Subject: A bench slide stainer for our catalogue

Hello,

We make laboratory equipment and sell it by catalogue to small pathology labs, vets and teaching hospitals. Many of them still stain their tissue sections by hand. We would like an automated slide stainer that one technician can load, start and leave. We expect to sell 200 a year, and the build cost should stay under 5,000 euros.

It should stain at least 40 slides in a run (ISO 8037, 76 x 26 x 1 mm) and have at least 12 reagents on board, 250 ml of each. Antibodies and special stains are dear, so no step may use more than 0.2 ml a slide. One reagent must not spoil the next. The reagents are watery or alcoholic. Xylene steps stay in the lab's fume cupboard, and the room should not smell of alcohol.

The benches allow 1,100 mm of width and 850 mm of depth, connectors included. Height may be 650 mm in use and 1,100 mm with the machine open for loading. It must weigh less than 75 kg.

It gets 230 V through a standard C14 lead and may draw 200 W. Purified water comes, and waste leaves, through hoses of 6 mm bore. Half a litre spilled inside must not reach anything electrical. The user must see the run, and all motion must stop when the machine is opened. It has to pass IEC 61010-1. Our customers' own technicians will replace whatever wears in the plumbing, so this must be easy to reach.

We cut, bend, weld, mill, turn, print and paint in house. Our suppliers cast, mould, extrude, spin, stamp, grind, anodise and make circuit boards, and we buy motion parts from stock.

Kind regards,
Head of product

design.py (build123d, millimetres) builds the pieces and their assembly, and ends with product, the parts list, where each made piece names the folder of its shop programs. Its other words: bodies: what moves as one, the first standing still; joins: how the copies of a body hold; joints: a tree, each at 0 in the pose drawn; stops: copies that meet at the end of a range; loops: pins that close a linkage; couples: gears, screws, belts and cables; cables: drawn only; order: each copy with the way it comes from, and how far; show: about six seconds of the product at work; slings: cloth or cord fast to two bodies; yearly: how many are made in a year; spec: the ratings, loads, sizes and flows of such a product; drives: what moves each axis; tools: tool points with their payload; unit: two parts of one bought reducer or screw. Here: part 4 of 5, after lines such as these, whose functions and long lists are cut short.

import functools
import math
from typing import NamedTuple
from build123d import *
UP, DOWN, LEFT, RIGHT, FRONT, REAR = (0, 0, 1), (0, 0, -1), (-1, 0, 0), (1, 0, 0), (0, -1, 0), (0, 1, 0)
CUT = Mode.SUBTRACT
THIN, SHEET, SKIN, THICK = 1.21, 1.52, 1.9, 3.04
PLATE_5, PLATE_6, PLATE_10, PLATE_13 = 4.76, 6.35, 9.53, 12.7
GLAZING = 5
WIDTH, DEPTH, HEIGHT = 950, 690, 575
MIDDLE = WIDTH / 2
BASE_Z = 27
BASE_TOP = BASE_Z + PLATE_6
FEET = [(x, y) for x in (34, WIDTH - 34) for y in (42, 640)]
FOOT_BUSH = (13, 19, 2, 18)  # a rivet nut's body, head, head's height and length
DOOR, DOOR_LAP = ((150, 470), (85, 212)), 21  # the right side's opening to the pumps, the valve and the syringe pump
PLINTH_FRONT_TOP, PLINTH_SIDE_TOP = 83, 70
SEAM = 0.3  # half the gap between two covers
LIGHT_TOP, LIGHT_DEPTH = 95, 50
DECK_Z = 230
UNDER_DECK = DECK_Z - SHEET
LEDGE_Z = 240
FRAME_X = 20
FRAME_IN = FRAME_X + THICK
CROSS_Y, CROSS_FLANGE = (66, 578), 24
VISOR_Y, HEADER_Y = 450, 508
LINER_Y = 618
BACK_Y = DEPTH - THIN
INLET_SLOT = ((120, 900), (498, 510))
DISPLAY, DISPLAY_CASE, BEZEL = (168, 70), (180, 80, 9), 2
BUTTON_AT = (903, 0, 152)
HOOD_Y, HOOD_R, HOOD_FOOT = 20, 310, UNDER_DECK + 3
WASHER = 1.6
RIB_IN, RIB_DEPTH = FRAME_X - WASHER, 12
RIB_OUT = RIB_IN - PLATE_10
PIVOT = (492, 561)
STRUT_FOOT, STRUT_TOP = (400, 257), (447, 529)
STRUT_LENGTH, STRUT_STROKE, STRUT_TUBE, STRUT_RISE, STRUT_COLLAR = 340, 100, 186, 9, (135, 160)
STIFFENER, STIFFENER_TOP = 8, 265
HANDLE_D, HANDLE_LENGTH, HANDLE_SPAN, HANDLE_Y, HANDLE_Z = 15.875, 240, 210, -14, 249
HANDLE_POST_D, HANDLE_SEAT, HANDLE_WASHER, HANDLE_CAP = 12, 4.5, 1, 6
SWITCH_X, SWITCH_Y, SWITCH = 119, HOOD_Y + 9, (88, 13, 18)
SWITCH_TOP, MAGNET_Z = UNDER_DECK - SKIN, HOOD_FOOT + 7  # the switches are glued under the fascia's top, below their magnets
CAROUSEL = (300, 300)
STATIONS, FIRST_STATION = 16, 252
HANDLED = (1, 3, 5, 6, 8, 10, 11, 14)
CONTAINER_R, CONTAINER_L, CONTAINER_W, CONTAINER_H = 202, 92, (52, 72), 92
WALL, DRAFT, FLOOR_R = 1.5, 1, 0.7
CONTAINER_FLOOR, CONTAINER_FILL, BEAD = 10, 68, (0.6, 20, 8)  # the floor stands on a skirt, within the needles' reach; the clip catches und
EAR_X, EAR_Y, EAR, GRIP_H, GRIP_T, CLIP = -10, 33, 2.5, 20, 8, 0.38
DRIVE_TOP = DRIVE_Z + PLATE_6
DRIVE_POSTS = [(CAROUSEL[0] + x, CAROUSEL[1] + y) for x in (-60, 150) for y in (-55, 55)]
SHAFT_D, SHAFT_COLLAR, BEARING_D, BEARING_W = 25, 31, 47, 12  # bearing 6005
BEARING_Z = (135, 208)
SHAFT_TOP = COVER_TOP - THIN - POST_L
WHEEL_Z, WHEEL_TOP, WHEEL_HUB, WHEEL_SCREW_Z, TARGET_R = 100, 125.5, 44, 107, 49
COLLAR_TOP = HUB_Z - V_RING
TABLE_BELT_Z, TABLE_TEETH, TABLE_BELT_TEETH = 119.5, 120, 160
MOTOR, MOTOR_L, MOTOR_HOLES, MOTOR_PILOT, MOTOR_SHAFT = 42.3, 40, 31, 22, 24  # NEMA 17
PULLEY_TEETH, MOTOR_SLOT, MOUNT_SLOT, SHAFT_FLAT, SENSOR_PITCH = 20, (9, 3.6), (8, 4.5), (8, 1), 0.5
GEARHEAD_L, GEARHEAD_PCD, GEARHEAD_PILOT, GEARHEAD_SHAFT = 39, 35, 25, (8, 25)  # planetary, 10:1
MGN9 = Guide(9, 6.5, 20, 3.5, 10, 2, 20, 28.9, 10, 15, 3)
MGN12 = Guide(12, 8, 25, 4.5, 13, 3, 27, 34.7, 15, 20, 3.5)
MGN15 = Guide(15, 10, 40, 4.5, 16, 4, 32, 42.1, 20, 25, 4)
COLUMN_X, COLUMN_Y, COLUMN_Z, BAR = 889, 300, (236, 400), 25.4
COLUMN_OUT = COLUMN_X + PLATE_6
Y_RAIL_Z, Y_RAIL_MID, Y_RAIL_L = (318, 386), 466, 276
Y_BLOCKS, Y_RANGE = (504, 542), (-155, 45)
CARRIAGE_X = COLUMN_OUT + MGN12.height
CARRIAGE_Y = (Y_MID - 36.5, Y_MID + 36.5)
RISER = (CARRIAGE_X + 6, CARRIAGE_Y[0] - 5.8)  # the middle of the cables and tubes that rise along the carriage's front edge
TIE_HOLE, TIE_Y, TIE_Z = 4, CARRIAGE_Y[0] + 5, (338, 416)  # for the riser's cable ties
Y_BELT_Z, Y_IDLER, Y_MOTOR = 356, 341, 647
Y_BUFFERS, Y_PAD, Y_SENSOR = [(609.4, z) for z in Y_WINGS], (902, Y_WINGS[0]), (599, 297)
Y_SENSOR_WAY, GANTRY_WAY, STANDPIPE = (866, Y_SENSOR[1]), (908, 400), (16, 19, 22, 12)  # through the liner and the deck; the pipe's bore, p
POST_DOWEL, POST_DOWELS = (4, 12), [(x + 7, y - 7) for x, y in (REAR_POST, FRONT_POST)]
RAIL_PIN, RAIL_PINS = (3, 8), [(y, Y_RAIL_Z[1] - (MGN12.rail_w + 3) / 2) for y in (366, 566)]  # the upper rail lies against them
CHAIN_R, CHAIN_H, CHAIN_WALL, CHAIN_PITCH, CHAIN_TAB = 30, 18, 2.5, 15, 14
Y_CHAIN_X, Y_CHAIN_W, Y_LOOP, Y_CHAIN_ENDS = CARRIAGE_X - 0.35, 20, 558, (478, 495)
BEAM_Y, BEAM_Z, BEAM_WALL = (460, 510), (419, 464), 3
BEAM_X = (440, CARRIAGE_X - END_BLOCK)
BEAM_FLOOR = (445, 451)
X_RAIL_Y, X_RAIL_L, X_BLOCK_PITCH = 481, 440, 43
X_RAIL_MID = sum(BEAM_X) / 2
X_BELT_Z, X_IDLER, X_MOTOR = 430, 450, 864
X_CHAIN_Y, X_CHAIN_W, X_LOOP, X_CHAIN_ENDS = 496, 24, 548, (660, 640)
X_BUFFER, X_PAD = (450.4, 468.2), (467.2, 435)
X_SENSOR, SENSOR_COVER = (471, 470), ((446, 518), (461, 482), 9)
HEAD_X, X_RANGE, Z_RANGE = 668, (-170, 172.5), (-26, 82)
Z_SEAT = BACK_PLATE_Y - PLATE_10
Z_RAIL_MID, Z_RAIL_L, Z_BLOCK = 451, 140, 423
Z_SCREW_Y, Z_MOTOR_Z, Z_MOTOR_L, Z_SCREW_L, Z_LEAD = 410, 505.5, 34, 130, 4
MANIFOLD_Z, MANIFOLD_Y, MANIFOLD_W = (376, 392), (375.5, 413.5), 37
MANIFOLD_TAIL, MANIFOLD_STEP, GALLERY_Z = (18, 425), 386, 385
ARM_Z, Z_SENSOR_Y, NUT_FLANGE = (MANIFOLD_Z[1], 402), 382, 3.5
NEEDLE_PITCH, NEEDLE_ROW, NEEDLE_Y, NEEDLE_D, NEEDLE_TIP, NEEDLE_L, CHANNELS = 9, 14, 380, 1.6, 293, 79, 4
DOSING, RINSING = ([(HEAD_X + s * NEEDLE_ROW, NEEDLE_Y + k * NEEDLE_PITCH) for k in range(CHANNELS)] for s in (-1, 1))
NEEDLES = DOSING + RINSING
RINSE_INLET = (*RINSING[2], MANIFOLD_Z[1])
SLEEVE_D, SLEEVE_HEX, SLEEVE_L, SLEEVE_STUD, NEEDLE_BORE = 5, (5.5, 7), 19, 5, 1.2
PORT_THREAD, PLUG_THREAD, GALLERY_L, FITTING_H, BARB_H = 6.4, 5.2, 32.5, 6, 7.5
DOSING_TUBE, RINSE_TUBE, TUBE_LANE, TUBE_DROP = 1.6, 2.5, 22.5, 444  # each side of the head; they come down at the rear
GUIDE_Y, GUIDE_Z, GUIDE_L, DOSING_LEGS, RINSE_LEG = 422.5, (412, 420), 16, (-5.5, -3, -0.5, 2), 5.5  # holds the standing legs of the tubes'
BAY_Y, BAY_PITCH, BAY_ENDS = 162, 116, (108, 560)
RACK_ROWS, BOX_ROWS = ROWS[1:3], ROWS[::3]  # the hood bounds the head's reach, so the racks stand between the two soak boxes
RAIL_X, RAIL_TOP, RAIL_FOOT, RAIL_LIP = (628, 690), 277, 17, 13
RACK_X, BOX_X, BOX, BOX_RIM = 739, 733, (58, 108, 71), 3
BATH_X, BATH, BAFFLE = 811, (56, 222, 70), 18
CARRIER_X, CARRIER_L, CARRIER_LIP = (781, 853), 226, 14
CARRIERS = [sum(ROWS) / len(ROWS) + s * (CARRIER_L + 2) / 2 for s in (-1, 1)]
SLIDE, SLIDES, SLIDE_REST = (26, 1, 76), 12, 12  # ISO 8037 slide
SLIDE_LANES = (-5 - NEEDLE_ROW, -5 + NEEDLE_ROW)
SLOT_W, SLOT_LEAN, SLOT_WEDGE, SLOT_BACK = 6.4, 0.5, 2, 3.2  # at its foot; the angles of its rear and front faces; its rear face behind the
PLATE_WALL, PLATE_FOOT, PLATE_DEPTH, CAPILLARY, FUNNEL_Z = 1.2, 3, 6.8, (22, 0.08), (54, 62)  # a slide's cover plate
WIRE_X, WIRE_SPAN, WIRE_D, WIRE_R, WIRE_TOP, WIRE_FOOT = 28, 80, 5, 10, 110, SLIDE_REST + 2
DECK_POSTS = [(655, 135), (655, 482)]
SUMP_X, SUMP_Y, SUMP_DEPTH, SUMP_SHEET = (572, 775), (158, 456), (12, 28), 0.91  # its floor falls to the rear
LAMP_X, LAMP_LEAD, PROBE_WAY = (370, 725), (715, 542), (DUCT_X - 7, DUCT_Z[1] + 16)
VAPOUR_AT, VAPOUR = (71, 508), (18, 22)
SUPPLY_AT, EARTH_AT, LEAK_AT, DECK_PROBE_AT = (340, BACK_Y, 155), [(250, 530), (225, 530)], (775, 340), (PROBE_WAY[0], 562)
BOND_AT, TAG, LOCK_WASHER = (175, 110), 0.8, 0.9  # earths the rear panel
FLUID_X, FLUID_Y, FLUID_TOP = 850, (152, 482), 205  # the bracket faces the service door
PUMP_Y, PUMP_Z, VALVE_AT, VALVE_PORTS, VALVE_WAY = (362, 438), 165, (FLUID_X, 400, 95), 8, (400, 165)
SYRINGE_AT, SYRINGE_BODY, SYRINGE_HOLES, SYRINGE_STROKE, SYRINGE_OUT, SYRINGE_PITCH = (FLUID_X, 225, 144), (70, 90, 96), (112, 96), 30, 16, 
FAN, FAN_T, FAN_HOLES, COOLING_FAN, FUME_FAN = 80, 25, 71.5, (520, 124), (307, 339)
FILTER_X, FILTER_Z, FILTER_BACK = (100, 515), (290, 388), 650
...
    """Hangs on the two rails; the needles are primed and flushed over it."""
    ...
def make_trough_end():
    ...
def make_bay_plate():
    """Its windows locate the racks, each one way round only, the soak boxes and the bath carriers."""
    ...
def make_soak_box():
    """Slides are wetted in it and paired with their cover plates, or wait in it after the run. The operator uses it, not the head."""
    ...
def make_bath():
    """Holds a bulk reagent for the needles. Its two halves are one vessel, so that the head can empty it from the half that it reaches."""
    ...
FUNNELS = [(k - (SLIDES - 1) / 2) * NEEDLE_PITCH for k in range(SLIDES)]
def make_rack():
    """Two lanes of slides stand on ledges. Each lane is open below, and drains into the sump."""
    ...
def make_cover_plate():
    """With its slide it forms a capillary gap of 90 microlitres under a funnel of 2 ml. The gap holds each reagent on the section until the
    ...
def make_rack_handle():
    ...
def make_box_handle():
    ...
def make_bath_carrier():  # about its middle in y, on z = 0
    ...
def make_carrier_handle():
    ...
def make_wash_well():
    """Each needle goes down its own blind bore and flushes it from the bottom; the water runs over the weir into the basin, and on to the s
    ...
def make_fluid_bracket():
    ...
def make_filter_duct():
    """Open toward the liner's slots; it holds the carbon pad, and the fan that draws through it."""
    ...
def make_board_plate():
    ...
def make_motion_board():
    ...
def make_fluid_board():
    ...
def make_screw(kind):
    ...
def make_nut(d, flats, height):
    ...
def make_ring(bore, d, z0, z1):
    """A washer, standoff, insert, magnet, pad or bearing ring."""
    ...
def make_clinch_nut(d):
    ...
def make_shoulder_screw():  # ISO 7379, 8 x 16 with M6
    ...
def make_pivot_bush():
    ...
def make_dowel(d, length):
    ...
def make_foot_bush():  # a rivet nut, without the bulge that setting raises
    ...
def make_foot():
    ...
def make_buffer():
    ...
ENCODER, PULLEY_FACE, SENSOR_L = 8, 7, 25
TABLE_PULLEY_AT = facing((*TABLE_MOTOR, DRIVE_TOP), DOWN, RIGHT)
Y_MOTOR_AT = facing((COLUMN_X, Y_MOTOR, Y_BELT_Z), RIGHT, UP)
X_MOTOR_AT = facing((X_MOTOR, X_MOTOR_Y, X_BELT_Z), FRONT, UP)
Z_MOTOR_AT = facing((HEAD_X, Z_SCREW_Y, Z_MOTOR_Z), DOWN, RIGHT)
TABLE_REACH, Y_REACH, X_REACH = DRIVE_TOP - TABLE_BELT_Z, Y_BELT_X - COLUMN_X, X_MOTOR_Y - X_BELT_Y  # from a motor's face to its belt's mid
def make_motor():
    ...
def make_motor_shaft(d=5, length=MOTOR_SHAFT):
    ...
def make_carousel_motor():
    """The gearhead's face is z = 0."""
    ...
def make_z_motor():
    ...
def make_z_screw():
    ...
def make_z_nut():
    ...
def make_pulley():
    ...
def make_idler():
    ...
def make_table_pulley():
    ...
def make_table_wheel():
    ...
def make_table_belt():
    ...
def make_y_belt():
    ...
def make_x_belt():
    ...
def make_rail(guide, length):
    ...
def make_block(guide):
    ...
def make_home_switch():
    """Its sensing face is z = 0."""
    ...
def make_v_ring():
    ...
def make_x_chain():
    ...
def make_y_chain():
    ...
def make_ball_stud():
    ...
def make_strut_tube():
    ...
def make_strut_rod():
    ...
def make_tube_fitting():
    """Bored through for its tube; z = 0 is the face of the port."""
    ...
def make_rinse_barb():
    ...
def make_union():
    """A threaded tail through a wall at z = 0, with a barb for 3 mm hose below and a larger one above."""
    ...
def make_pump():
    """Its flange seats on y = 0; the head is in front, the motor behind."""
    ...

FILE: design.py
def make_valve():
    """Its flange seats on y = 0; the middle port is the common one."""
    with BuildPart() as valve:
        prism("y", (-3, 0), rect(about(0, 42), about(0, 16), 3))
        block(about(0, 24), (-22, 0), about(0, 16))
        rods([(0, -11, 8)], UP, 20, 30)
        rods([(k * VALVE_PORTS, -22, 0) for k in (-1, 0, 1)], FRONT, 4, 9)
        rods([(x, 0, 0) for x in (-17, 17)], FRONT, CLEARANCE[3], 3, CUT)
    return valve.part


SYRINGES = [(SYRINGE_OUT, (k - (CHANNELS - 1) / 2) * SYRINGE_PITCH) for k in range(CHANNELS)]
YOKE_Z, VALVE_BLOCK = -30, (28, 48)


def make_syringe_drive():
    """Its face plate seats on x = 0, with the syringes and their valves in front and the drive behind."""
    depth, width, height = SYRINGE_BODY
    with BuildPart() as drive:
        block((-depth, 0), about(0, width), about(0, height))
        prism("x", (0, 3), rect(*[about(0, size + 14) for size in SYRINGE_HOLES], 4))
        block((3, SYRINGE_OUT + 12), about(0, 84), VALVE_BLOCK)
        rods(at_z(VALVE_BLOCK[0], *SYRINGES), DOWN, 10, 38)
        rods(at_z(VALVE_BLOCK[0] - 1, *SYRINGES), DOWN, 6.5, 37, CUT)
        block((-17, 3), about(0, 10.1), about(YOKE_Z, SYRINGE_STROKE + 6), CUT)
        rods(at_x(0, *grid(*SYRINGE_HOLES)), RIGHT, CLEARANCE[4], 3, CUT)
    return drive.part


def make_plunger():
    with BuildPart() as plunger:
        block((-16.95, SYRINGE_OUT), about(0, 10), about(YOKE_Z, 6))
        block(about(SYRINGE_OUT, 12), about(0, 68), about(YOKE_Z, 6))
        rods(at_z(YOKE_Z, *SYRINGES), UP, 6.44, 41)
    return plunger.part


def make_leak_probe():
    with BuildPart() as probe:
        block(about(0, 32), about(0, 14), (0, 8))
        rods([(x, 0, 0) for x in (-11, 11)], UP, CLEARANCE[3], 8, CUT)
    return probe.part


def make_power_supply():
    with BuildPart() as supply:
        block(about(0, 215), about(0, 115), (0, 30))
        block((-107.5, -92), (-50, 50), (16, 30), CUT)  # the terminals' step
        rods(at_z(0, *grid(150, 50)), UP, 4, 5, CUT)
    return supply.part


def make_grommet(hole, bore, t):
    """The sheet lies from z = 0 down to -t."""
    d, lip = hole + min(hole / 2, 5), min(2, 0.6 + 0.15 * hole)
    with BuildPart() as grommet:
        turned([(bore / 2, lip, 0.3), (d / 2, lip, 0.6), (d / 2, 0), (hole / 2, 0), (hole / 2, -t), (d / 2, -t), (d / 2, -t - lip, 0.6), (bore / 2, -t - lip, 0.3)])
    return grommet.part


def make_cable_tie():
    """Wound through its hole in the Y carriage, round the carriage's edge and round the riser, which it holds off that edge. The origin is the hole's mouth."""
    x, y, edge, width, t = RISER[0] - CARRIAGE_X, RISER[1] - TIE_Y, CARRIAGE_Y[0] - TIE_Y, 2.5, 1
    loops = [((0, x + 4), (edge, -math.sqrt(TIE_HOLE ** 2 - width ** 2) / 2), 0), (about(x, 8), (y - 4.5, edge - t), t)]
    with BuildPart() as tie:
        for (x0, x1), (y0, y1), r in loops:
            prism("z", about(0, width), rect((x0 - t, x1 + t), (y0 - t, y1 + t), r + t))
        prism("z", about(0, width), *[rect(*loop) for loop in loops], mode=CUT)
        prism("x", (-3.6, 0), rect((edge, edge + 5), about(0, 4.7), 1))
    return tie.part


def make_earth_tag():
    with BuildPart() as tag:
        prism("z", (0, TAG), oblong(-5, 0, 18, 8))
        rods([(0, 0, 0)], UP, 4.3, TAG, CUT)
    return tag.part


def make_mains_inlet():
    with BuildPart() as inlet:
        prism("y", (0, 3), rect(about(0, 50), about(0, 51.5), 6))
        prism("y", (-24, 0), rect(about(0, 27), about(0, 47), 2.5))
        prism("y", (-14, 3), [(-12, -21), (12, -21), (12, -9), (7, -4), (-7, -4), (-12, -9)], mode=CUT)
        prism("y", (3, 5), rect(about(0, 17), (9, 20), 1))
        turned([(0, 0), (3.4, 0), (1.7, -1.7), (1.7, -3), (0, -3)], [((x, 3, 0), REAR) for x in (-20, 20)], CUT)
    return inlet.part


def make_fan():
    with BuildPart() as fan:
        prism("z", (0, FAN_T), rect(about(0, FAN), about(0, FAN), 4))
        rods([(0, 0, 0)], UP, FAN - 4, FAN_T, CUT)
        rods([(0, 0, 0)], UP, 32, FAN_T - 2)
        prism("z", (0, 3), rect(about(0, FAN - 2), about(0, 3)), rect(about(0, 3), about(0, FAN - 2)))
        with PolarLocations(25, 7), Locations((0, 0, 13)):
            Box(22, 20, 1, rotation=(40, 0, 0))
        rods(at_z(0, *grid(FAN_HOLES, FAN_HOLES)), UP, CLEARANCE[4], FAN_T, CUT)
    return fan.part


@functools.cache
def make_slab(xs, ys, zs):
    """A filter pad or a light strip."""
    with BuildPart() as slab:
        block(xs, ys, zs)
    return slab.part


LAMP_AT = Vector(sum(LAMP_X) / 2, HEADER_Y, LAMP_LEAD[1])
LAMP_HOLES = [Vector(x, HEADER_Y, z) - LAMP_AT for (x, y, z), way in LAMP_FIX.seats]


def make_lamp():
    with BuildPart() as lamp:
        prism("x", about(0, LAMP_X[1] - LAMP_X[0]), rect((0, 30), about(0, 20), 2))
        rods(LAMP_HOLES, REAR, 4, 8, CUT)
    return lamp.part


def make_vapour_sensor():
    (x, z), (w, h) = VAPOUR_AT, VAPOUR
    with BuildPart() as sensor:
        block(about(x, w + 3), (LINER_Y - 2, LINER_Y), about(z, h + 3))
        block(about(x, w - 0.3), (LINER_Y, LINER_Y + 6), about(z, h - 0.3))
    return sensor.part


def make_display():
    with BuildPart() as display:
        block(about(0, DISPLAY_CASE[0]), about(0, DISPLAY_CASE[1]), (-DISPLAY_CASE[2], 0))
        block(about(0, DISPLAY[0]), about(0, DISPLAY[1]), (0, BEZEL))
    return display.part


def make_button():
    with BuildPart() as button:
        turned([(0, -32), (9, -32), (9, -12), (11, -12), (11, 0), (12.5, 0), (12.5, 1), (11.5, 2), (9.5, 2), (9.5, 0.5), (6.5, 0.5), (6.5, 2), (0, 2)])
    return button.part


def make_hood_switch():
    length, w, h = SWITCH
    with BuildPart() as switch:
        prism("z", (0, h), rect(about(0, length), about(0, w), 2))
        turned([(0, 0), (2.25, 0), (2.25, h - 4), (3.9, h - 4), (3.9, h), (0, h)], [((x, 0, 0), UP) for x in (-39, 39)], CUT)
    return switch.part


# ---- What it works on ----

def make_slide():
    with BuildPart() as slide:
        block(about(0, SLIDE[0]), about(0, SLIDE[1]), (0, SLIDE[2]))
    return slide.part


def make_reagent():
    with BuildPart() as reagent:
        tapered([container_plan(-WALL - 0.05)], CONTAINER_H, CONTAINER_FLOOR, DRAFT, floor=FLOOR_R)
        block(about(0, 100), about(0, 100), (CONTAINER_FILL, CONTAINER_H), CUT)
    return reagent.part


# ---- Assembly ----

def seats(kind):
    return [(kind, facing(*seat)) for f in FIXES if f.screw == kind for seat in f.seats]


def clinched(d, wet):
    return [f for f in FIXES if f.nut and screw_size(f.screw)[0] == d and (f in WET_FIXES) == wet]


def nut_seats(d, wet=False):
    return [facing(Vector(p) - Vector(way) * f.nut, -Vector(way)) for f in clinched(d, wet) for p, way in f.seats]


def both(x, y, z, way=LEFT):
    """A place on the left side and its twin on the right."""
    return [facing((x, y, z), way, REAR), facing((WIDTH - x, y, z), -Vector(way), REAR)]


def strut_ends(at, way):
    return [facing((x, *at), Vector(STRUT_WAY) * way, side) for x, side in zip(across(RIB_IN - STRUT_RISE), (RIGHT, LEFT))]


AXLE = Pos(*CAROUSEL)
STAINS = (14, 15, 0, 1)
PLAIN = [k for k in range(STATIONS) if k not in STAINS]
CLIPPED, UNDER_BEAM = [k for k in range(STATIONS) if k not in HANDLED], 7
MOTORS = (TABLE_PULLEY_AT, Y_MOTOR_AT, X_MOTOR_AT)
PULLEYS = [at * Pos(0, 0, reach) for at, reach in zip(MOTORS, (TABLE_REACH, Y_REACH, X_REACH))]
Y_IDLER_AT, X_IDLER_AT = facing((COLUMN_OUT, Y_IDLER, Y_BELT_Z), RIGHT, REAR), facing((X_IDLER, BEAM_Y[1] - BEAM_WALL, X_BELT_Z), FRONT, RIGHT)
Y_BELT_AT, X_BELT_AT = Y_IDLER_AT * Pos(0, 0, Y_IDLER_GAP + 4.5), X_IDLER_AT * Pos(0, 0, X_IDLER_GAP + 4.5)
SENSING = 0.7  # between a home switch and its target
HOME_SWITCHES = [facing((CAROUSEL[0] - TARGET_R, CAROUSEL[1], WHEEL_TOP + 2.75 + SENSING), UP),
                 facing((CARRIAGE_X - SENSING, *Y_SENSOR), LEFT),
                 facing((*X_SENSOR, BEAM_FLOOR[0] - MGN15.gap + SENSING), UP), facing((HEAD_X, Z_SENSOR_Y, ARM_Z[1] + Z_RANGE[1] + SENSING), UP)]
SWITCH_NUTS = [facing((CAROUSEL[0] - TARGET_R, CAROUSEL[1], DRIVE_TOP), UP, REAR), facing((COLUMN_X, *Y_SENSOR), LEFT, REAR),
               facing((*X_SENSOR, BEAM_Z[1]), UP, REAR), facing((HEAD_X, Z_SENSOR_Y, Z_MOTOR_Z), UP, RIGHT)]
RACKS = [Pos(RACK_X, y, DECK_Z) for y in RACK_ROWS]
SLOTS = [rack * Pos(x, y + SLOT_BACK, SLIDE_REST) * Rot(-SLOT_LEAN, 0, 0) for rack in RACKS for y in FUNNELS for x in SLIDE_LANES]  # at each slide's lower rear edge
SLIDE_COLOURS = ["Pink"] * 12 + ["White"] * 12 + ["Blue"] * 18 + ["White"] * 6
SLIDES_AT = {colour: [at * Pos(0, -SLIDE[1] / 2, 0) for at, c in zip(SLOTS, SLIDE_COLOURS) if c == colour] for colour in SLIDE_COLOURS}
GUIDES = [Pos(HEAD_X + s * TUBE_LANE, GUIDE_Y, GUIDE_Z[0]) * Rot(0, 0, 90 + 90 * s) for s in (-1, 1)]
# For the service door, the rear cover and the hatch
COVER_SWITCHES = [facing((WIDTH - FRAME_X, DOOR[0][0] - 9, sum(DOOR[1]) / 2), RIGHT, UP), facing((874, 677, LEDGE_Z - SEAM - THIN), DOWN, RIGHT), Pos(340, 217, BASE_TOP)]
COVER_MAGNETS = [facing((WIDTH, DOOR[0][0] + 6, sum(DOOR[1]) / 2), LEFT), facing((874, 683, LEDGE_Z + SEAM + THIN), UP), facing((340, 231, BASE_Z), UP)]
SUPPLY_PLACE = facing(SUPPLY_AT, FRONT, RIGHT)
EARTHS = [*[facing((*p, BASE_TOP), UP, FRONT) for p in EARTH_AT], facing((BOND_AT[0], BACK_Y, BOND_AT[1]), FRONT, DOWN)]

if __name__ == "__main__":
    container, slide, reagent, soak_box, bath, rack = make_container(), make_slide(), make_reagent(), make_soak_box(), make_bath(), make_rack()
    foot, drive_post, deck_post, cross_frame, bay_rail = make_foot(), make_drive_post(), make_deck_post(), make_cross_frame(), make_bay_rail()
    grip, clip, needle_sleeve, needle, cover_plate = make_container_handle(), make_container_clip(), make_needle_sleeve(), make_needle(), make_cover_plate()
    assembly = Compound(children=[
        Location() * make_base_plate(),  # Base plate-1
        *[Pos(*p) * foot for p in FEET],  # Foot
        *[Pos(*p, BASE_Z) * make_foot_bush() for p in FEET],  # Foot bush
        *[facing((*p, BASE_Z - FOOT_BUSH[2]), DOWN) * make_nut(10, 16, 5) for p in FEET],  # Foot nut
        Location() * make_base_hatch(),  # Base hatch-1
        Location() * make_plinth_front(),  # Plinth front-1
        Location() * make_plinth_rear(),  # Plinth rear-1
        Location() * make_plinth_side_left(),  # Plinth side left-1
        Location() * make_plinth_side_right(),  # Plinth side right-1
        Location() * make_plinth_corner_left(),  # Plinth corner left-1
        Location() * make_plinth_corner_right(),  # Plinth corner right-1
        Location() * make_side_frame_left(),  # Side frame left-1
        Location() * make_side_frame_right(),  # Side frame right-1
        *[Pos(0, y - CROSS_Y[0]) * cross_frame for y in CROSS_Y],  # Cross frame
        *[Pos(*p, BASE_TOP) * deck_post for p in DECK_POSTS],  # Deck post
        *[Pos(*p) * drive_post for p in [*at_z(BASE_TOP, *DRIVE_POSTS), (*CAROUSEL, SHAFT_TOP)]],  # Drive post

        Location() * make_deck(),  # Deck-1
        AXLE * make_deck_collar(),  # Deck collar-1
        Pos(*GANTRY_WAY, DECK_Z) * make_standpipe(),  # Standpipe-1
        Location() * make_sump(),  # Sump-1
        *[Pos(x, 0) * make_sump_end() for x in (SUMP_X[0], SUMP_X[1] - SUMP_SHEET)],  # Sump end
        SPIGOT * make_drain_spigot(),  # Drain spigot-1
        Location() * make_fascia(),  # Fascia-1
        Location() * make_diffuser(),  # Diffuser-1
        Location() * make_slab(across(12), (LIGHT_DEPTH, LIGHT_DEPTH + 2.5), (PLINTH_FRONT_TOP + 1, LIGHT_TOP - 1)),  # Light strip-1
        Location() * make_screen_pod(),  # Screen pod-1
        SCREEN * make_screen_bezel(),  # Screen bezel-1
        SCREEN * make_display(),  # Touch screen-1
        facing(BUTTON_AT, FRONT) * make_button(),  # Start button-1
        facing(BUTTON_AT, FRONT) * make_ring(13, 19, 0.5, 2),  # Start button lens-1
        Pos(0, SKIN) * facing(BUTTON_AT, REAR) * make_nut(22, 25, 3),  # Start button nut-1
        Location() * make_side_panel_left(),  # Side panel left-1
        Location() * make_side_panel_right(),  # Side panel right-1
        Location() * make_service_door(),  # Service door-1
        Location() * make_cheek_left(),  # Cheek left-1
        Location() * make_cheek_right(),  # Cheek right-1
        Location() * make_roof(),  # Roof-1
        Location() * make_header(),  # Header-1
        Pos(LAMP_AT) * make_lamp(),  # Lamp-1
        Location() * make_liner(),  # Liner-1
        Location() * make_tube_duct(),  # Tube duct-1
        Location() * make_vapour_sensor(),  # Climate sensor-1
        Location() * make_slab((INLET_SLOT[0][0] - 8, INLET_SLOT[0][1] + 8), (LINER_Y + THIN, BOARD_PLATE_Y - 1), (INLET_SLOT[1][0] - 6, INLET_SLOT[1][1] + 6)),  # Inlet filter-1
        Location() * make_rear_panel(),  # Rear panel-1
        Location() * make_rear_cover(),  # Rear cover-1
        Location() * make_hinge_block_left(),  # Hinge block left-1
        Location() * make_hinge_block_right(),  # Hinge block right-1
        *[Pos(x, 0) * make_side_pane() for x in (0, WIDTH - 2 * FRAME_IN - GLAZING)],  # Side pane
        *[place * make_pane_knob() for p in KNOBS for place in both(FRAME_X, *p)],  # Pane knob
        *[place * make_pane_clamp() for place in both(FRAME_X, *PANE_CLAMP)],  # Pane clamp
        *[facing((x, SWITCH_Y, SWITCH_TOP), DOWN, RIGHT) * make_hood_switch() for x in across(SWITCH_X)],  # Hood switch
        *[facing((x, HOOD_Y + GLAZING + STIFFENER / 2, UNDER_DECK), DOWN) * make_ring(0, 8, -3, 0) for x in across(60)],  # Hood pad

        Location() * make_hood(),  # Hood-1
        Location() * make_hood_stiffener(),  # Hood stiffener-1
        *[facing((x, HOOD_Y + GLAZING, MAGNET_Z), REAR) * make_ring(0, 8, 0, STIFFENER) for x in across(SWITCH_X)],  # Hood magnet
        *[Pos(x, 0) * make_hood_rib() for x in (0, WIDTH - RIB_OUT - RIB_IN)],  # Hood rib
        *[Pos(x, 0) * make_strut_lug() for x in (0, WIDTH - 2 * RIB_IN - PLATE_5)],  # Strut lug
        Pos(MIDDLE, HANDLE_Y, HANDLE_Z) * Rot(0, 90, 0) * make_handle(),  # Handle-1
        *[facing((x, HOOD_Y - WASHER, HANDLE_Z), FRONT) * make_handle_post() for x in about(MIDDLE, HANDLE_SPAN)],  # Handle post
        *[facing((x, y, HANDLE_Z), REAR) * make_ring(8.4, 16, 0, WASHER) for y in (HOOD_Y - WASHER, HOOD_Y + GLAZING + STIFFENER) for x in about(MIDDLE, HANDLE_SPAN)],  # Hood washer
        *[facing(*seat) * make_ring(5.3, 15, -HANDLE_WASHER, 0) for seat in HANDLE_FIX.seats],  # Handle washer
        *[place * make_shoulder_screw() for place in both(FRAME_IN, *PIVOT)],  # Hood pivot
        *[place * make_pivot_bush() for place in both(RIB_IN, *PIVOT, RIGHT)],  # Pivot bush
        *[place * make_ring(6.4, 12, 0, WASHER) for place in both(FRAME_X, *STRUT_FOOT)],  # Washer M6
        *[place * make_ball_stud() for place in strut_ends(STRUT_FOOT, 1) + strut_ends(STRUT_TOP, -1)],  # Strut stud
        *[place * make_strut_tube() for place in strut_ends(STRUT_FOOT, 1)],  # Strut tube
        *[place * make_strut_rod() for place in strut_ends(STRUT_TOP, -1)],  # Strut rod
        *[place * make_clinch_nut(6) for place in both(FRAME_IN, *STRUT_FOOT, RIGHT)],  # Clinch nut M6

        Location() * make_drive_plate(),  # Drive plate-1
        AXLE * make_bearing_housing(),  # Bearing housing-1
        *[Pos(*CAROUSEL, z) * make_ring(32.1, BEARING_D, 0, BEARING_W) for z in BEARING_Z],  # Bearing outer ring
        *[Pos(*CAROUSEL, z) * make_ring(SHAFT_D, 32, 0, BEARING_W) for z in BEARING_Z],  # Bearing inner ring
        AXLE * make_carousel_shaft(),  # Carousel shaft-1
        Pos(*CAROUSEL, BEARING_Z[0] + BEARING_W) * make_bearing_spacer(),  # Bearing spacer-1
        Pos(*CAROUSEL, WHEEL_TOP) * make_wheel_spacer(),  # Wheel spacer-1
        AXLE * make_table_wheel(),  # Carousel wheel-1
        Pos(*CAROUSEL, WHEEL_Z - THICK) * make_end_washer(),  # End washer-1
        PULLEYS[0] * make_table_pulley(),  # Carousel pulley-1
        Pos(*CAROUSEL, TABLE_BELT_Z) * make_table_belt(),  # Carousel belt-1
        Pos(*CAROUSEL, COLLAR_TOP) * make_v_ring(),  # V-ring-1
        Pos(*CAROUSEL, SHAFT_TOP + 8) * make_ring(0, 5, -16, 0),  # Stud-1
        AXLE * make_carousel_hub(),  # Carousel hub-1
        Location() * make_carousel_plate(),  # Carousel plate-1
        Location() * make_pocket_ring(),  # Pocket ring-1
        AXLE * make_hub_cover(),  # Hub cover-1
        *[STATION[k] * container for k in PLAIN],  # Container
        *[STATION[k] * container for k in STAINS],  # Stain container
        *[STATION[k] * Pos(EAR_X, 0, CONTAINER_H) * grip for k in HANDLED],  # Container handle
        *[STATION[k] * clip for k in CLIPPED],  # Container clip
        STATION[STAINS[0]] * reagent,  # Haematoxylin-1
        STATION[STAINS[1]] * reagent,  # Eosin-1
        STATION[STAINS[2]] * reagent,  # Methylene blue-1
        STATION[STAINS[3]] * reagent,  # Light green-1

        MOTORS[0] * make_carousel_motor(),  # Carousel motor-1
        MOTORS[0] * make_motor_shaft(*GEARHEAD_SHAFT),  # Carousel motor shaft-1
        *[at * make_motor() for at in MOTORS[1:]],  # Motor
        *[at * make_motor_shaft() for at in MOTORS[1:]],  # Motor shaft
        *[at * make_pulley() for at in PULLEYS[1:]],  # Pulley
        *[at * facing((5.5 + bore / 2, 0, -face / 2 - 4.5), RIGHT) * make_screw("ISO4026 M3x6") for at, (face, bore) in zip(PULLEYS, [(10, GEARHEAD_SHAFT[0])] + [(PULLEY_FACE, 5)] * 2)],  # Pulley screw
        *[at * make_idler() for at in (Y_BELT_AT, X_BELT_AT)],  # Idler
        *[at * make_belt_anchor() for at in (facing(Y_ANCHOR_AT, LEFT, FRONT), facing(X_ANCHOR_AT, REAR, LEFT))],  # Belt anchor
        *[at * make_home_switch() for at in HOME_SWITCHES],  # Home switch
        *[at * make_nut(5, 8, 2.5) for at in SWITCH_NUTS],  # Switch nut
        *[at * make_buffer() for at in (facing((COLUMN_OUT, *Y_BUFFERS[0]), RIGHT), facing((*X_BUFFER, BEAM_FLOOR[0]), DOWN), facing((COLUMN_OUT, *Y_BUFFERS[1]), RIGHT))],  # Buffer

        Location() * make_y_plate(),  # Y plate-1
        Location() * make_rear_post(),  # Rear post-1
        Location() * make_front_post(),  # Front post-1
        *[Pos(*p, BASE_Z) * make_dowel(*POST_DOWEL) for p in POST_DOWELS],  # Post dowel
        *[facing(p, RIGHT) * make_dowel(*RAIL_PIN) for p in at_x(COLUMN_X, *RAIL_PINS)],  # Rail pin
        Location() * make_y_cover(),  # Y cover-1
        facing((Y_PAD[0], COLUMN_Y + BAR, Y_PAD[1]), FRONT) * make_ring(0, 8, -6, 0),  # Y pad-1
        *[facing((COLUMN_OUT, Y_RAIL_MID, z), RIGHT, REAR) * make_rail(MGN12, Y_RAIL_L) for z in Y_RAIL_Z],  # Y rail
        *[facing((COLUMN_OUT, y, z), RIGHT, REAR) * make_block(MGN12) for z in Y_RAIL_Z for y in Y_BLOCKS],  # Y block
        Y_IDLER_AT * make_y_idler_pin(),  # Y idler pin-1
        Y_IDLER_AT * make_y_idler_spacer(),  # Y idler spacer-1
        Y_BELT_AT * make_y_belt(),  # Y belt-1
        Pos(Y_CHAIN_X, Y_LOOP, DECK_Z + CHAIN_R) * Rot(0, 0, -90) * make_y_chain(),  # Y chain-1
        Location() * make_y_carriage(),  # Y carriage-1
        *[Pos(CARRIAGE_X, TIE_Y, z) * make_cable_tie() for z in TIE_Z],  # Cable tie

        Location() * make_beam(),  # Beam-1
        Location() * make_end_block(),  # End block-1
        Location() * make_end_cap(),  # End cap-1
        Location() * make_x_motor_plate(),  # X motor plate-1
        Location() * make_sensor_cover(),  # Sensor cover-1
        Location() * make_wear_strip(),  # Wear strip-1
        facing((BEAM_X[1], *X_PAD), RIGHT) * make_ring(0, 8, -3, 0),  # X pad-1
        facing((X_RAIL_MID, X_RAIL_Y, BEAM_FLOOR[0]), DOWN, RIGHT) * make_rail(MGN15, X_RAIL_L),  # X rail-1
        *[facing((x, X_RAIL_Y, BEAM_FLOOR[0]), DOWN, RIGHT) * make_block(MGN15) for x in X_BLOCKS],  # X block
        X_IDLER_AT * make_x_idler_pin(),  # X idler pin-1
        X_IDLER_AT * make_ring(5, 10, 0, X_IDLER_GAP),  # X idler shim-1
        X_BELT_AT * make_x_belt(),  # X belt-1
        Pos(X_LOOP, X_CHAIN_Y, BEAM_Z[1] + CHAIN_R) * make_x_chain(),  # X chain-1

        Location() * make_saddle(),  # Saddle-1
        Location() * make_back_plate(),  # Back plate-1
        Location() * make_chain_shelf(),  # Chain shelf-1
        Location() * make_z_bracket(),  # Z bracket-1
        Location() * make_head_cover(),  # Head cover-1
        Location() * make_head_side_left(),  # Head side left-1
        Location() * make_head_side_right(),  # Head side right-1
        facing((HEAD_X, Z_SEAT, Z_RAIL_MID), FRONT, UP) * make_rail(MGN9, Z_RAIL_L),  # Z rail-1
        facing((HEAD_X, Z_SEAT, Z_BLOCK), FRONT, UP) * make_block(MGN9),  # Z block-1
        Z_MOTOR_AT * make_z_motor(),  # Z motor-1
        Z_MOTOR_AT * make_z_screw(),  # Z screw-1
        Pos(HEAD_X, Z_SCREW_Y, ARM_Z[1]) * make_z_nut(),  # Z nut-1
        Location() * make_z_carrier(),  # Z carrier-1
        Location() * make_manifold(),  # Manifold-1
        *[Pos(*p, MANIFOLD_Z[0]) * needle_sleeve for p in NEEDLES],  # Needle sleeve
        *[Pos(*p, NEEDLE_TIP) * needle for p in NEEDLES],  # Needle
        *[Pos(*p, MANIFOLD_STEP) * make_tube_fitting() for p in DOSING],  # Tube fitting
        Pos(RINSE_INLET) * make_rinse_barb(),  # Rinse barb-1
        *[at * make_tube_guide() for at in GUIDES],  # Tube guide

        *[Pos(x - RAIL_X[0], 0) * bay_rail for x in RAIL_X],  # Bay rail
        Location() * make_rinse_trough(),  # Rinse trough-1
        *[Pos(0, y) * make_trough_end() for y in (BAY_ENDS[0], BAY_ENDS[1] - THIN)],  # Trough end
        Location() * make_wash_well(),  # Wash well-1
        Location() * make_bay_plate(),  # Bay plate-1
        *[Pos(BOX_X, y, DECK_Z) * soak_box for y in BOX_ROWS],  # Soak box
        *[Pos(RACK_X + WIRE_X, y, DECK_Z + BOX[2]) * make_box_handle() for y in BOX_ROWS],  # Box handle
        *[at * rack for at in RACKS],  # Rack
        *[at * Pos(WIRE_X, 0, WIRE_FOOT) * make_rack_handle() for at in RACKS],  # Rack handle
        *[at * slide for at in SLIDES_AT["Pink"]],  # Pink slide
        *[at * slide for at in SLIDES_AT["White"]],  # White slide
        *[at * slide for at in SLIDES_AT["Blue"]],  # Blue slide
        *[at * facing((0, -SLIDE[1] - PLATE_DEPTH, 0), REAR, LEFT) * cover_plate for at in SLOTS],  # Cover plate
        *[Pos(0, y, DECK_Z) * make_bath_carrier() for y in CARRIERS],  # Bath carrier
        *[Pos(CARRIER_X[1] - THIN, y, DECK_Z) * make_carrier_handle() for y in CARRIERS],  # Carrier handle
        *[Pos(BATH_X, y, DECK_Z + THIN) * bath for y in CARRIERS],  # Bath

        Location() * make_fluid_bracket(),  # Fluid bracket-1
        *[Pos(FLUID_X, y, PUMP_Z) * Rot(0, 0, 90) * make_pump() for y in PUMP_Y],  # Pump
        Pos(VALVE_AT) * Rot(0, 0, 90) * make_valve(),  # Valve-1
        Pos(SYRINGE_AT) * make_syringe_drive(),  # Syringe drive-1
        Pos(SYRINGE_AT) * make_plunger(),  # Syringe plunger-1
        *[Pos(p) * make_leak_probe() for p in ((*LEAK_AT, BASE_TOP), (*DECK_PROBE_AT, DECK_Z))],  # Leak probe
        *[facing(p, REAR) * make_union() for p in UNIONS],  # Union
        *[Pos(0, -THIN) * facing(p, FRONT) * make_nut(10, 16, 5) for p in UNIONS],  # Union nut
        SUPPLY_PLACE * make_power_supply(),  # Power supply-1
        *[at * make_earth_tag() for at in EARTHS],  # Earth tag
        *[at * make_ring(4.3, 8, TAG, TAG + LOCK_WASHER) for at in EARTHS],  # Lock washer
        *[at * make_hood_switch() for at in COVER_SWITCHES],  # Cover switch
        *[at * make_ring(0, 8, 0, 8) for at in COVER_MAGNETS],  # Cover magnet
        *[at * make_grommet(8, 5, SKIN) for at in (facing((FLUID_X, *VALVE_WAY), RIGHT), facing(at_y(BOARD_PLATE_Y, PROBE_WAY)[0], FRONT))],  # Bracket grommet
        *[facing(p, FRONT) * make_grommet(8, 5, THIN) for p in at_y(LINER_Y, PROBE_WAY, LAMP_LEAD, Y_SENSOR_WAY)],  # Liner grommet
        Pos(MAINS_AT) * make_mains_inlet(),  # Mains inlet-1
        *[at * make_fan() for at in (facing((FRAME_IN, *COOLING_FAN), RIGHT, REAR), facing((FUME_FAN[0], FILTER_BACK, FUME_FAN[1]), REAR, RIGHT))],  # Fan
        Location() * make_filter_duct(),  # Filter duct-1
        Location() * make_slab((FILTER_X[0] + THIN, FILTER_X[1] - THIN), (LINER_Y + THIN, FILTER_BACK - 5), (FILTER_Z[0] + THIN, FILTER_Z[1] - 6.1)),  # Carbon pad-1
        Location() * make_board_plate(),  # Board plate-1
        *[facing((x, BOARD_PLATE_Y, z), REAR) * make_ring(3, 4.2, 0, STANDOFF) for (x, y, z), way in BOARD_FIX.seats],  # Standoff
        facing((MOTION_AT[0], BOARD_PLATE_Y + STANDOFF, MOTION_AT[1]), REAR, LEFT) * make_motion_board(),  # Motion board-1
        facing((FLUID_AT[0], BOARD_PLATE_Y + STANDOFF, FLUID_AT[1]), REAR, LEFT) * make_fluid_board(),  # Fluid board-1

        *[facing((x, face, z), REAR) * make_ring(3, 4, -4, 0) for f, face in ((POD_FIX, 0), (HEAD_COVER_FIX, Z_SEAT)) for (x, y, z), way in f.seats],  # Insert
        *[place * make_clinch_nut(3) for place in nut_seats(3)],  # Clinch nut M3
        *[place * make_clinch_nut(4) for place in nut_seats(4)],  # Clinch nut M4
        *[place * make_clinch_nut(3) for place in nut_seats(3, wet=True)],  # Stainless clinch nut M3
        *[place * make_clinch_nut(4) for place in nut_seats(4, wet=True)],  # Stainless clinch nut M4
        *[place * make_screw(kind) for kind, place in seats("ISO10642 M3x10")],  # Countersunk screw M3x10
        *[place * make_screw(kind) for kind, place in seats("ISO10642 M3x12")],  # Countersunk screw M3x12
        *[place * make_screw(kind) for kind, place in seats("ISO10642 M3x16")],  # Countersunk screw M3x16
        *[place * make_screw(kind) for kind, place in seats("ISO10642 M3x8")],  # Countersunk screw M3x8
        *[place * make_screw(kind) for kind, place in seats("ISO10642 M4x20")],  # Countersunk screw M4x20
        *[place * make_screw(kind) for kind, place in seats("ISO10642 M4x45")],  # Countersunk screw M4x45
        *[place * make_screw(kind) for kind, place in seats("ISO10642 M5x16")],  # Countersunk screw M5x16
        *[place * make_screw(kind) for kind, place in seats("ISO10642 M6x20")],  # Countersunk screw M6x20
        *[place * make_screw(kind) for kind, place in seats("ISO4026 M4x4")],  # Set screw M4x4
        *[place * make_screw(kind) for kind, place in seats("ISO4026 M5x10")],  # Set screw M5x10
        *[place * make_screw(kind) for kind, place in seats("ISO4762 M3x10")],  # Cap screw M3x10
        *[place * make_screw(kind) for kind, place in seats("ISO4762 M3x12")],  # Cap screw M3x12
        *[place * make_screw(kind) for kind, place in seats("ISO4762 M3x16")],  # Cap screw M3x16
        *[place * make_screw(kind) for kind, place in seats("ISO4762 M3x25")],  # Cap screw M3x25
        *[place * make_screw(kind) for kind, place in seats("ISO4762 M3x8")],  # Cap screw M3x8
        *[place * make_screw(kind) for kind, place in seats("ISO4762 M4x20")],  # Cap screw M4x20
        *[place * make_screw(kind) for kind, place in seats("ISO4762 M5x12")],  # Cap screw M5x12
        *[place * make_screw(kind) for kind, place in seats("ISO7380 M3x6")],  # Button screw M3x6
        *[place * make_screw(kind) for kind, place in seats("ISO7380 M3x8")],  # Button screw M3x8
        *[place * make_screw(kind) for kind, place in seats("ISO7380 M4x5")],  # Button screw M4x5
        *[place * make_screw(kind) for kind, place in seats("ISO7380 M4x12")],  # Button screw M4x12
        *[place * make_screw(kind) for kind, place in seats("ISO7380 M4x16")],  # Button screw M4x16
        *[place * make_screw(kind) for kind, place in seats("ISO7380 M4x30")],  # Button screw M4x30
        *[place * make_screw(kind) for kind, place in seats("ISO7380 M4x8")],  # Button screw M4x8
        *[place * make_screw(kind) for kind, place in seats("ISO7380 M5x12")],  # Button screw M5x12
        *[place * make_screw(kind) for kind, place in seats("ISO7380 M5x50")],  # Button screw M5x50
        *[place * make_screw(kind) for kind, place in seats("TAPPING 2.9x9.5")],  # Tapping screw 2.9x9.5
    ])


# ---- Product ----

SCREW_NAMES = {"ISO7380": "Button screw", "ISO4762": "Cap screw", "ISO10642": "Countersunk screw", "ISO4026": "Set screw", "TAPPING": "Tapping screw"}
STEEL, STAINLESS, ALLOY, ALLOY_SHEET, ACETAL = "steel DC01", "stainless steel 304", "aluminium 6061-T6", "aluminium 5052-H32", "acetal (POM)"
WHITE, GREY, BLACK, ANODISED, BRIGHT, SATIN = "#f0f1f3 paint", "#2c2f34 paint", "#161618 paint", "black anodised", "aluminium", "stainless steel"


def one(*names):
    """Copies by name: "Motor-2" stands as it is, "Beam" is Beam-1."""
    return [name if name.rpartition("-")[2].isdigit() else f"{name}-1" for name in names]


def many(name, count, first=1):
    return [f"{name}-{first + k}" for k in range(count)]


def screw_name(kind):
    return f"{SCREW_NAMES[kind.split()[0]]} {kind.split()[1]}"


def numbered(name, family, f):
    return many(name, len(f.seats), 1 + sum(len(g.seats) for g in family[:family.index(f)]))

def screws(f):
    return numbered(screw_name(f.screw), [g for g in FIXES if g.screw == f.screw], f)


def screws_of(body):
    return [copy for f in FIXES if f.body == body for copy in screws(f)]


def nuts_in(sheet):
    """The clinch nuts of a sheet, each with the way it comes from."""
    found = []
    for f, sheets in CLINCHED:
        d, wet = screw_size(f.screw)[0], f in WET_FIXES
        name = "Stainless clinch nut" if wet else "Clinch nut"
        for k, nut in enumerate(numbered(f"{name} M{d:g}", clinched(d, wet), f)):
            if sheets[k * len(sheets) // len(f.seats)] == sheet:
                found.append((nut, tuple(-c for c in f.seats[k][1])))
    return found


def put(way, travel, *names):
    return {"put": one(*names), "from": list(way), "travel": travel}


def by_way(pairs, travel):
    return [put(way, travel, *[copy for copy, w in pairs if w == way]) for way in dict.fromkeys(w for copy, w in pairs)]


def drive_in(*fixes, only=slice(None), spare=1):
    return [step for f in fixes for step in by_way(list(zip(screws(f), (way for p, way in f.seats)))[only], screw_size(f.screw)[1] + spare)]


def aside(name, first, steps, way, travel, under_beam=False):
    """A group that is built on its first copy, with that copy's clinch nuts, and then put in."""
    return [{"group": name, "steps": [{"put": one(*first) if isinstance(first, list) else one(first)}, *by_way(nuts_in(first), 3), *steps]},
        {"put": [f"@{name}"], **({"path": [[0, 0, travel], [0, -180, 0], [0, 0, 250]]} if under_beam else {"from": list(way), "travel": travel})}]


def wound(name):
    return {"put": one(name), "in_place": "wound"}


def fill(station):
    return [put(UP, 95, REAGENTS[STAINS.index(station)])] if station in STAINS else []


def made(material, finish, *names, **more):
    return {name: {"folder": name.lower().replace(" ", "_"), "material": material, "finish": finish, **more} for name in names}


def bought(what, material, finish, grams, *threads, **more):
    return {"bought": what, "material": material, "finish": finish, "grams": grams, **({"threads": list(threads)} if threads else {}), **more}


def thread(male, d, start, way, length, pitch=None):
    return {"male": male, "d": d, "pitch": pitch or PITCH[d], "from": list(start), "to": list(Vector(start) + Vector(way) * length)}


def guide_unit(axis, guide, size, length, grams):
    what = f"profile rail and carriage miniature {size}, standard, {length} long"
    return {f"{axis} rail": bought(what, "stainless steel 440C", "ground steel", round(grams[0] * length / 1000)),
            f"{axis} block": bought(what, "stainless steel 440C", "ground steel", grams[1],
                *[thread(False, 3, p, DOWN, guide.deep) for p in at_z(guide.height, *grid(guide.along, guide.across))])}


def motor_unit(number, pulley_name):
    way = ((0, 0, -1), RIGHT, FRONT)[number - 1]
    return [put(way, 25, pulley_name), put((RIGHT, UP, UP)[number - 1], 7, f"Pulley screw-{number}")]


def cable(d, finish, *runs):
    """runs: a body's name, then the points that the cable passes on that body."""
    points, body = [], None
    for item in runs:
        body = item if isinstance(item, str) else body
        points += [] if isinstance(item, str) else [(body, Vector(item))]
    through = []
    for k, ((body, p), (next_body, q)) in enumerate(zip(points, points[1:])):  # straight runs, with room for a bend at each corner
        way, bend = (q - p).normalized(), min(5 * d, (q - p).length / 2)
        ends = [(body, p + way * (bend if k else 0)), (next_body, q - way * (bend if k < len(points) - 2 else 0))]
        through += [[on, [round(c, 1) for c in at], [round(c, 2) for c in way]] for on, at in ends[:1 + ((ends[1][1] - ends[0][1]).length > 1)]]
    return {"d": d, "finish": finish, "through": through}


CLINCHED = [(CROSS_END_FIX, many("Cross frame", 2) * 2), (DECK_FIX, many("Cross frame", 2)), (SILL_FIX, one("Fascia")),
    (DIFFUSER_FIX, one("Plinth front")),
            (PANEL_FIX, one("Side panel left", "Side panel right")), (BACK_LOW_FIX, one("Side panel left", "Side panel right")), (CHEEK_FIX, one("Cheek left", "Cheek right")),
            (BACK_HIGH_FIX, one("Cheek left", "Cheek right")), (BACK_TOP_FIX, one("Roof")), (WELL_FIX, one("Deck")), (DECK_PROBE_FIX, one("Deck")), (RAIL_FIX, one("Deck")), (BAY_FIX, one("Deck")),
            *[(f, one("Fluid bracket")) for f in (SYRINGE_FIX, PUMP_FIX, VALVE_FIX)], (LINER_FACE_FIX, one("Liner")),
            (FUME_FIX, one("Filter duct")), (FILTER_FIX, one("Filter duct")), (MAINS_FIX, one("Rear panel")), (BOND_FIX, one("Rear panel")),
            (LINER_FIX, one("Side frame left", "Side frame right")), (BOARD_PLATE_FIX, one("Side frame left", "Side frame right")), (COOLING_FIX, one("Side frame left")),
                (DOOR_FIX, one("Side panel right"))]
CONTAINERS = dict(zip([*PLAIN, *STAINS], many("Container", len(PLAIN)) + many("Stain container", len(STAINS))))
REAGENTS = one("Haematoxylin", "Eosin", "Methylene blue", "Light green")
SLIDE_NAMES = [f"{colour} slide-{SLIDE_COLOURS[:k + 1].count(colour)}" for k, colour in enumerate(SLIDE_COLOURS)]
LOADS = [list(zip(SLIDE_NAMES, many("Cover plate", len(SLOTS))))[2 * SLIDES * k:2 * SLIDES * (k + 1)] for k in range(len(RACKS))]
STEPPER = "NEMA 17 stepper motor 24 V 1.7 A 0.42 N m with 1000-line encoder"
GEARED = "NEMA 17 stepper motor 24 V 1.7 A 0.42 N m with planetary gearhead 10:1 and 1000-line encoder"
Z_STEPPER = f"lead screw stepper motor NEMA 17 x 34, 24 V 1.3 A, Tr8 x 4, {Z_SCREW_L} long"
STRUT = f"gas spring 6/15, stroke {STRUT_STROKE}, length {STRUT_LENGTH} with extensions, 140 N, oil-damped at the end of its extension, ball sockets"
SYRINGE = "four-channel syringe pump, a linear actuator with stepper motor 24 V 1 A, encoder and driver: 30 mm, 4 x 1 ml, a 3/2 valve on each"
BUTTON = "lit latching push button 22 mm, 24 V 2 A, green ring"
MOTOR_THREADS = [thread(False, 3, p, DOWN, 4.5) for p in at_z(0, *grid(MOTOR_HOLES, MOTOR_HOLES))]

PIECES = {
    **made(ALLOY, BRIGHT, "Base plate", "Deck post", "Drive post", "Drive plate", "Bearing housing", "Bearing spacer", "Wheel spacer", "Carousel hub", "Hinge block left",
        "Hinge block right",
           "Y plate", "Rear post", "Front post", "Y idler spacer", "Z bracket", "Z carrier"),
    **made("resin", "black plastic", "Belt anchor", "Tube guide"),
    **made(ALLOY, ANODISED, "Hood rib", "Y carriage", "End block", "End cap", "X motor plate", "Saddle", "Back plate", "Pane clamp"),
    **made("aluminium 6063-T6", BRIGHT, "Beam"),
    **made(ALLOY_SHEET, BRIGHT, "Cross frame", "Base hatch", "Carousel plate", "Fluid bracket", "Filter duct", "Board plate"),
    **made(ALLOY_SHEET, WHITE, "Side frame left", "Side frame right", "Fascia", "Roof", "Header", "Liner", "Rear panel", "Rear cover", "Y cover"),
    **made(ALLOY_SHEET, BLACK, "Hub cover"),
    **made(ALLOY_SHEET, ANODISED, "Chain shelf"),
    **made(ALLOY_SHEET, "#8a8d92 paint", "Head side left", "Head side right"),
    **made(STEEL, GREY, "Plinth front", "Plinth rear", "Plinth side left", "Plinth side right", "Plinth corner left", "Plinth corner right"),
    **made(STEEL, WHITE, "Side panel left", "Side panel right", "Service door", "Cheek left", "Cheek right"),
    **made(STAINLESS, SATIN, "Deck", "Deck collar", "Standpipe", "Sump", "Sump end", "Drain spigot", "Tube duct", "Handle", "Handle post", "Pane knob", "Carousel shaft", "End washer", "X idler pin", "Y idler pin",
           "Bay rail", "Rinse trough", "Trough end", "Bay plate", "Rack handle", "Box handle", "Bath carrier"),
    **made(STAINLESS, SATIN, "Strut lug", threads=[thread(False, 6, (RIB_IN, *STRUT_TOP), RIGHT, PLATE_5)]),
    **made(STAINLESS, SATIN, "Container clip", flexible=True),
    **made("stainless steel 316", SATIN, "Needle"),
    **made("stainless steel 316", SATIN, "Needle sleeve", threads=[thread(True, 4, (0, 0, 1.3), UP, SLEEVE_STUD - 1.3)]),
    **made("acrylic", "clear", "Hood", "Hood stiffener", "Side pane"),
    **made("acrylic", "#30f0a0 plastic", "Diffuser"),
    **made("acrylic", "black plastic", "Screen bezel"),
    **made("ABS", "black plastic", "Screen pod", "Wear strip"),
    **made("ABS", "white plastic", "Head cover", "Sensor cover"),
    **made(ACETAL, "white plastic", "Pocket ring", "Wash well"),
    **made(ACETAL, "black plastic", "Carrier handle", "Container handle"),
    **made("stainless steel 316", BLACK, "Manifold", threads=[thread(False, 4, (*p, MANIFOLD_Z[0]), UP, depth)
           for row, depth in ((DOSING, MANIFOLD_STEP - MANIFOLD_Z[0]), (RINSING, PORT_THREAD)) for p in row]),  # its black is a PTFE coat
    **made("PP", "#eef0f3 plastic", "Container", "Soak box", "Bath", "Rack"),
    **made("PP", "clear", "Cover plate"),
    **made("PP", "clear", "Stain container", folder="container"),
    **made("FR4", "green plastic", "Motion board", "Fluid board"),

    **{screw_name(f.screw): {"bought": f.screw, "finish": SATIN, "material": "stainless steel A2"} for f in FIXES},
    **{name: {"bought": what} for name, what in (("Foot nut", "ISO4035 M10"), ("Union nut", "ISO4035 M10"), ("Clinch nut M6", "CLINCH M6"), ("Washer M6", "ISO7089 M6"),
                                                 ("Post dowel", "ISO2338 4x12"), ("Rail pin", "ISO2338 3x8"),
                                                 ("Hood washer", "NYLON M8"), ("Stud", "ROD M5x16"), ("Switch nut", f"ISO4035 M5x{SENSOR_PITCH}"),
                                                 ("Pulley screw", "ISO4026 M3x6"), ("Clinch nut M3", "CLINCH M3"), ("Clinch nut M4", "CLINCH M4"), ("Standoff", "STANDOFF M3x10"),
                                                 ("Insert", "INSERT M3x4"), ("Hood magnet", "MAGNET 8x8"), ("Cover magnet", "MAGNET 8x8"), ("Hood pad", "FOOT 8x3"), ("X pad", "FOOT 8x3"), ("Y pad", "FOOT 8x6"),
                                                 ("Bearing outer ring", "BEARING 6005"), ("Bearing inner ring", "BEARING 6005"))},
    **{f"Stainless clinch nut M{d}": {"bought": f"CLINCH M{d}", "finish": SATIN, "material": "stainless steel A286"} for d in (3, 4)},
    "Foot": bought("levelling foot M10, pad 50", "steel and rubber", "black rubber", 60, thread(True, 10, (0, 0, 18), UP, 32)),
    "Foot bush": bought("blind rivet nut M10, flat head, sheet 4-6.5, steel", "zinc steel", "zinc steel", 11, thread(False, 10, (0, 0, FOOT_BUSH[3]), DOWN, 10)),
    "Handle washer": bought("large washer ISO7093 M5, 15 x 1", "stainless steel A2", SATIN, 1.2),
    "Hood pivot": bought("shoulder screw 8 x 16, M6, ISO 7379", "stainless steel A4-80", SATIN, 13, thread(True, 6, (0, 0, 0), DOWN, 11)),
    "Pivot bush": bought("flanged plain bush 8 x 10 x 7.5, flange 15, plastic", "PA6", "black plastic", 0.4),
    "Strut stud": bought(STRUT, "zinc steel", "zinc steel", 6, thread(True, 6, (STRUT_RISE, 0, 0), RIGHT, 10)),
    "Strut tube": bought(STRUT, "mild steel S235", BLACK, 85),
    "Strut rod": bought(STRUT, "steel C35", "chrome", 44),
    "Buffer": bought("rubber buffer 10 x 9 with M4 stud", "rubber NBR", "black rubber", 2, thread(True, 4, (0, 0, 0), DOWN, 6)),
    "X idler shim": bought("shim ring 5 x 10 x 0.5, DIN 988", "stainless steel A2", SATIN, 0.2),
    "V-ring": bought("V-ring seal V-30A", "rubber FKM", "black rubber", 2),
    "Motor": bought(STEPPER, "steel and aluminium", BLACK, 300, *MOTOR_THREADS),
    "Motor shaft": bought(STEPPER, "stainless steel 303", "ground steel", 7),
    "Carousel motor": bought(GEARED, "steel and aluminium", BLACK, 580, *[thread(False, 4, p, DOWN, 8) for p in at_z(0, *ring((0, 0), GEARHEAD_PCD / 2, 4))]),
    "Carousel motor shaft": bought(GEARED, "stainless steel 303", "ground steel", 17),
    "Z motor": bought(Z_STEPPER, "steel and aluminium", BLACK, 214, *MOTOR_THREADS),
    "Z screw": bought(Z_STEPPER, STAINLESS, "rolled steel", 48),
    "Z nut": bought(Z_STEPPER, "brass", "brass", 14),
    "Pulley": bought("GT2 drive pulley, 20 teeth, bore 5, one set screw", "aluminium 6061", BRIGHT, 6, thread(False, 3, (2.5, 0, -8), RIGHT, 5.5)),
    "Idler": bought("idler pulley GT2, 20 teeth, 6 mm belt, on ball bearings of bore 5", "aluminium 6061", BRIGHT, 6),
    "Carousel pulley": bought("timing pulley HTD 3M, 20 teeth, 9 mm belt, bore 8", "aluminium 6061", BRIGHT, 10, thread(False, 3, (4, 0, -9.5), RIGHT, 4)),
    "Carousel wheel": bought("timing pulley HTD 3M, 120 teeth, 9 mm belt, bore 25", "aluminium 6061", BRIGHT, 340,
                             thread(False, 5, (SHAFT_D / 2, 0, WHEEL_SCREW_Z), RIGHT, 9.5), thread(False, 5, (-TARGET_R, 0, WHEEL_TOP), DOWN, 12)),
    "Carousel belt": bought("timing belt HTD 3M, 9 wide, endless, 480 long", "rubber", "black rubber", 11, flexible=True),
    "Y belt": bought("timing belt GT2, 6 wide, cut 652 long", "rubber", "black rubber", 5, flexible=True),
    "X belt": bought("timing belt GT2, 6 wide, cut 868 long", "rubber", "black rubber", 6, flexible=True),
    **guide_unit("Y", MGN12, 12, Y_RAIL_L, (650, 34)), **guide_unit("X", MGN15, 15, X_RAIL_L, (1060, 59)), **guide_unit("Z", MGN9, 9, Z_RAIL_L, (380, 16)),
    "X chain": bought("one-piece drag chain 18 x 24, radius 21, with end tabs", "TPU", "black plastic", 55),
    "Y chain": bought("one-piece drag chain 18 x 20, radius 21, with end tabs", "TPU", "black plastic", 40),
    "Home switch": bought("inductive proximity switch M5, flush, 1.6 mm on any metal, 24 V 10 mA, NPN", STAINLESS, SATIN, 4,
        thread(True, 5, (0, 0, 0), UP, SENSOR_L, SENSOR_PITCH)),
    **{f"{name} switch": bought("magnetic reed switch 24 V 0.25 A, closes at 20 mm", "PBT-GF30", "#55585e plastic", 35) for name in ("Hood", "Cover")},
    "Touch screen": bought("touch screen module 7 inch, 24 V 5 W, serial", "glass and ABS", "#2a4a7c plastic", 210),
    "Start button": bought(BUTTON, STAINLESS, SATIN, 32, thread(True, 22, (0, 0, 0), DOWN, 12, 1)),
    "Start button lens": bought(BUTTON, "PC", "#20c880 plastic", 0.3),
    "Start button nut": bought("panel nut M22 x 1", "brass", "nickel", 4, thread(False, 22, (0, 0, 0), UP, 3, 1)),
    "Light strip": bought("LED strip 24 V 5 W, green, self-adhesive", "silicone", "white plastic", 30),
    "Lamp": bought("LED light bar 24 V 5 W, 355 long", "aluminium 6063", BRIGHT, 160, *[thread(False, 4, p, REAR, 8) for p in LAMP_HOLES]),
    "Climate sensor": bought("temperature and humidity sensor 5 V 2 mA", "ABS", "#1c3a34 plastic", 4),
    "Inlet filter": bought("filter foam strip, self-adhesive", "foam", "#5c5f64 foam", 4),
    "Carbon pad": bought("activated carbon filter pad", "foam", "black foam", 150),
    "Fan": bought("fan 80 x 25, 24 V 2 W", "PBT-GF30", "black plastic", 80),
    "Power supply": bought("enclosed power supply 230 V to 24 V 14.6 A, 350 W", "aluminium and steel", BRIGHT, 760, *[thread(False, 4, p, UP, 5) for p in at_z(0, *grid(150, 50))]),
    "Mains inlet": bought("IEC 60320 C14 inlet with two-pole switch and slow fuse, 250 V 4 A", "PA6 V0", "black plastic", 45),
    "Cable tie": bought("cable tie 2.5 x 100, nylon, 80 N", "pa66", "black plastic", 0.3, flexible=True),
    "Earth tag": bought("ring terminal M4", "copper", "tin", 1),
    "Lock washer": bought("toothed lock washer M4, DIN 6798 A", "zinc steel", "zinc steel", 0.2),
    **{f"{name} grommet": bought(f"rubber grommet for a 8 mm hole, 8 x 5, {t} mm panel", "rubber", "black rubber", 0.4, flexible=True) for name, t in (("Liner", 1), ("Bracket", 2))},
    "Pump": bought("peristaltic pump 24 V 0.4 A, 100 ml/min", "PA6 and steel", "#3a62a8 plastic", 110),
    "Valve": bought("solenoid isolation valve 3/2, 24 V 2.5 W, PTFE", "PTFE and steel", "white plastic", 58),
    "Syringe drive": bought(SYRINGE, "aluminium and steel", BLACK, 1150),
    "Syringe plunger": bought(SYRINGE, "stainless steel 316", SATIN, 90),
    "Leak probe": bought("leak sensor 24 V 10 mA", "PP", "white plastic", 8),
    "Tube fitting": bought("flangeless fitting M4 with ferrule, tube 1.6 x 1.0", "stainless steel 316", SATIN, 1.3, thread(True, 4, (0, 0, 0), DOWN, 5)),
    "Rinse barb": bought("hose barb M4 with PTFE seal, tube 2.5 x 1.5", "stainless steel 316", SATIN, 0.9, thread(True, 4, (0, 0, 0), DOWN, 4)),
    "Union": bought("reducing bulkhead hose barb M10, hoses 6 and 3 mm", "PP", "white plastic", 3, thread(True, 10, (0, 0, 0), DOWN, 14)),
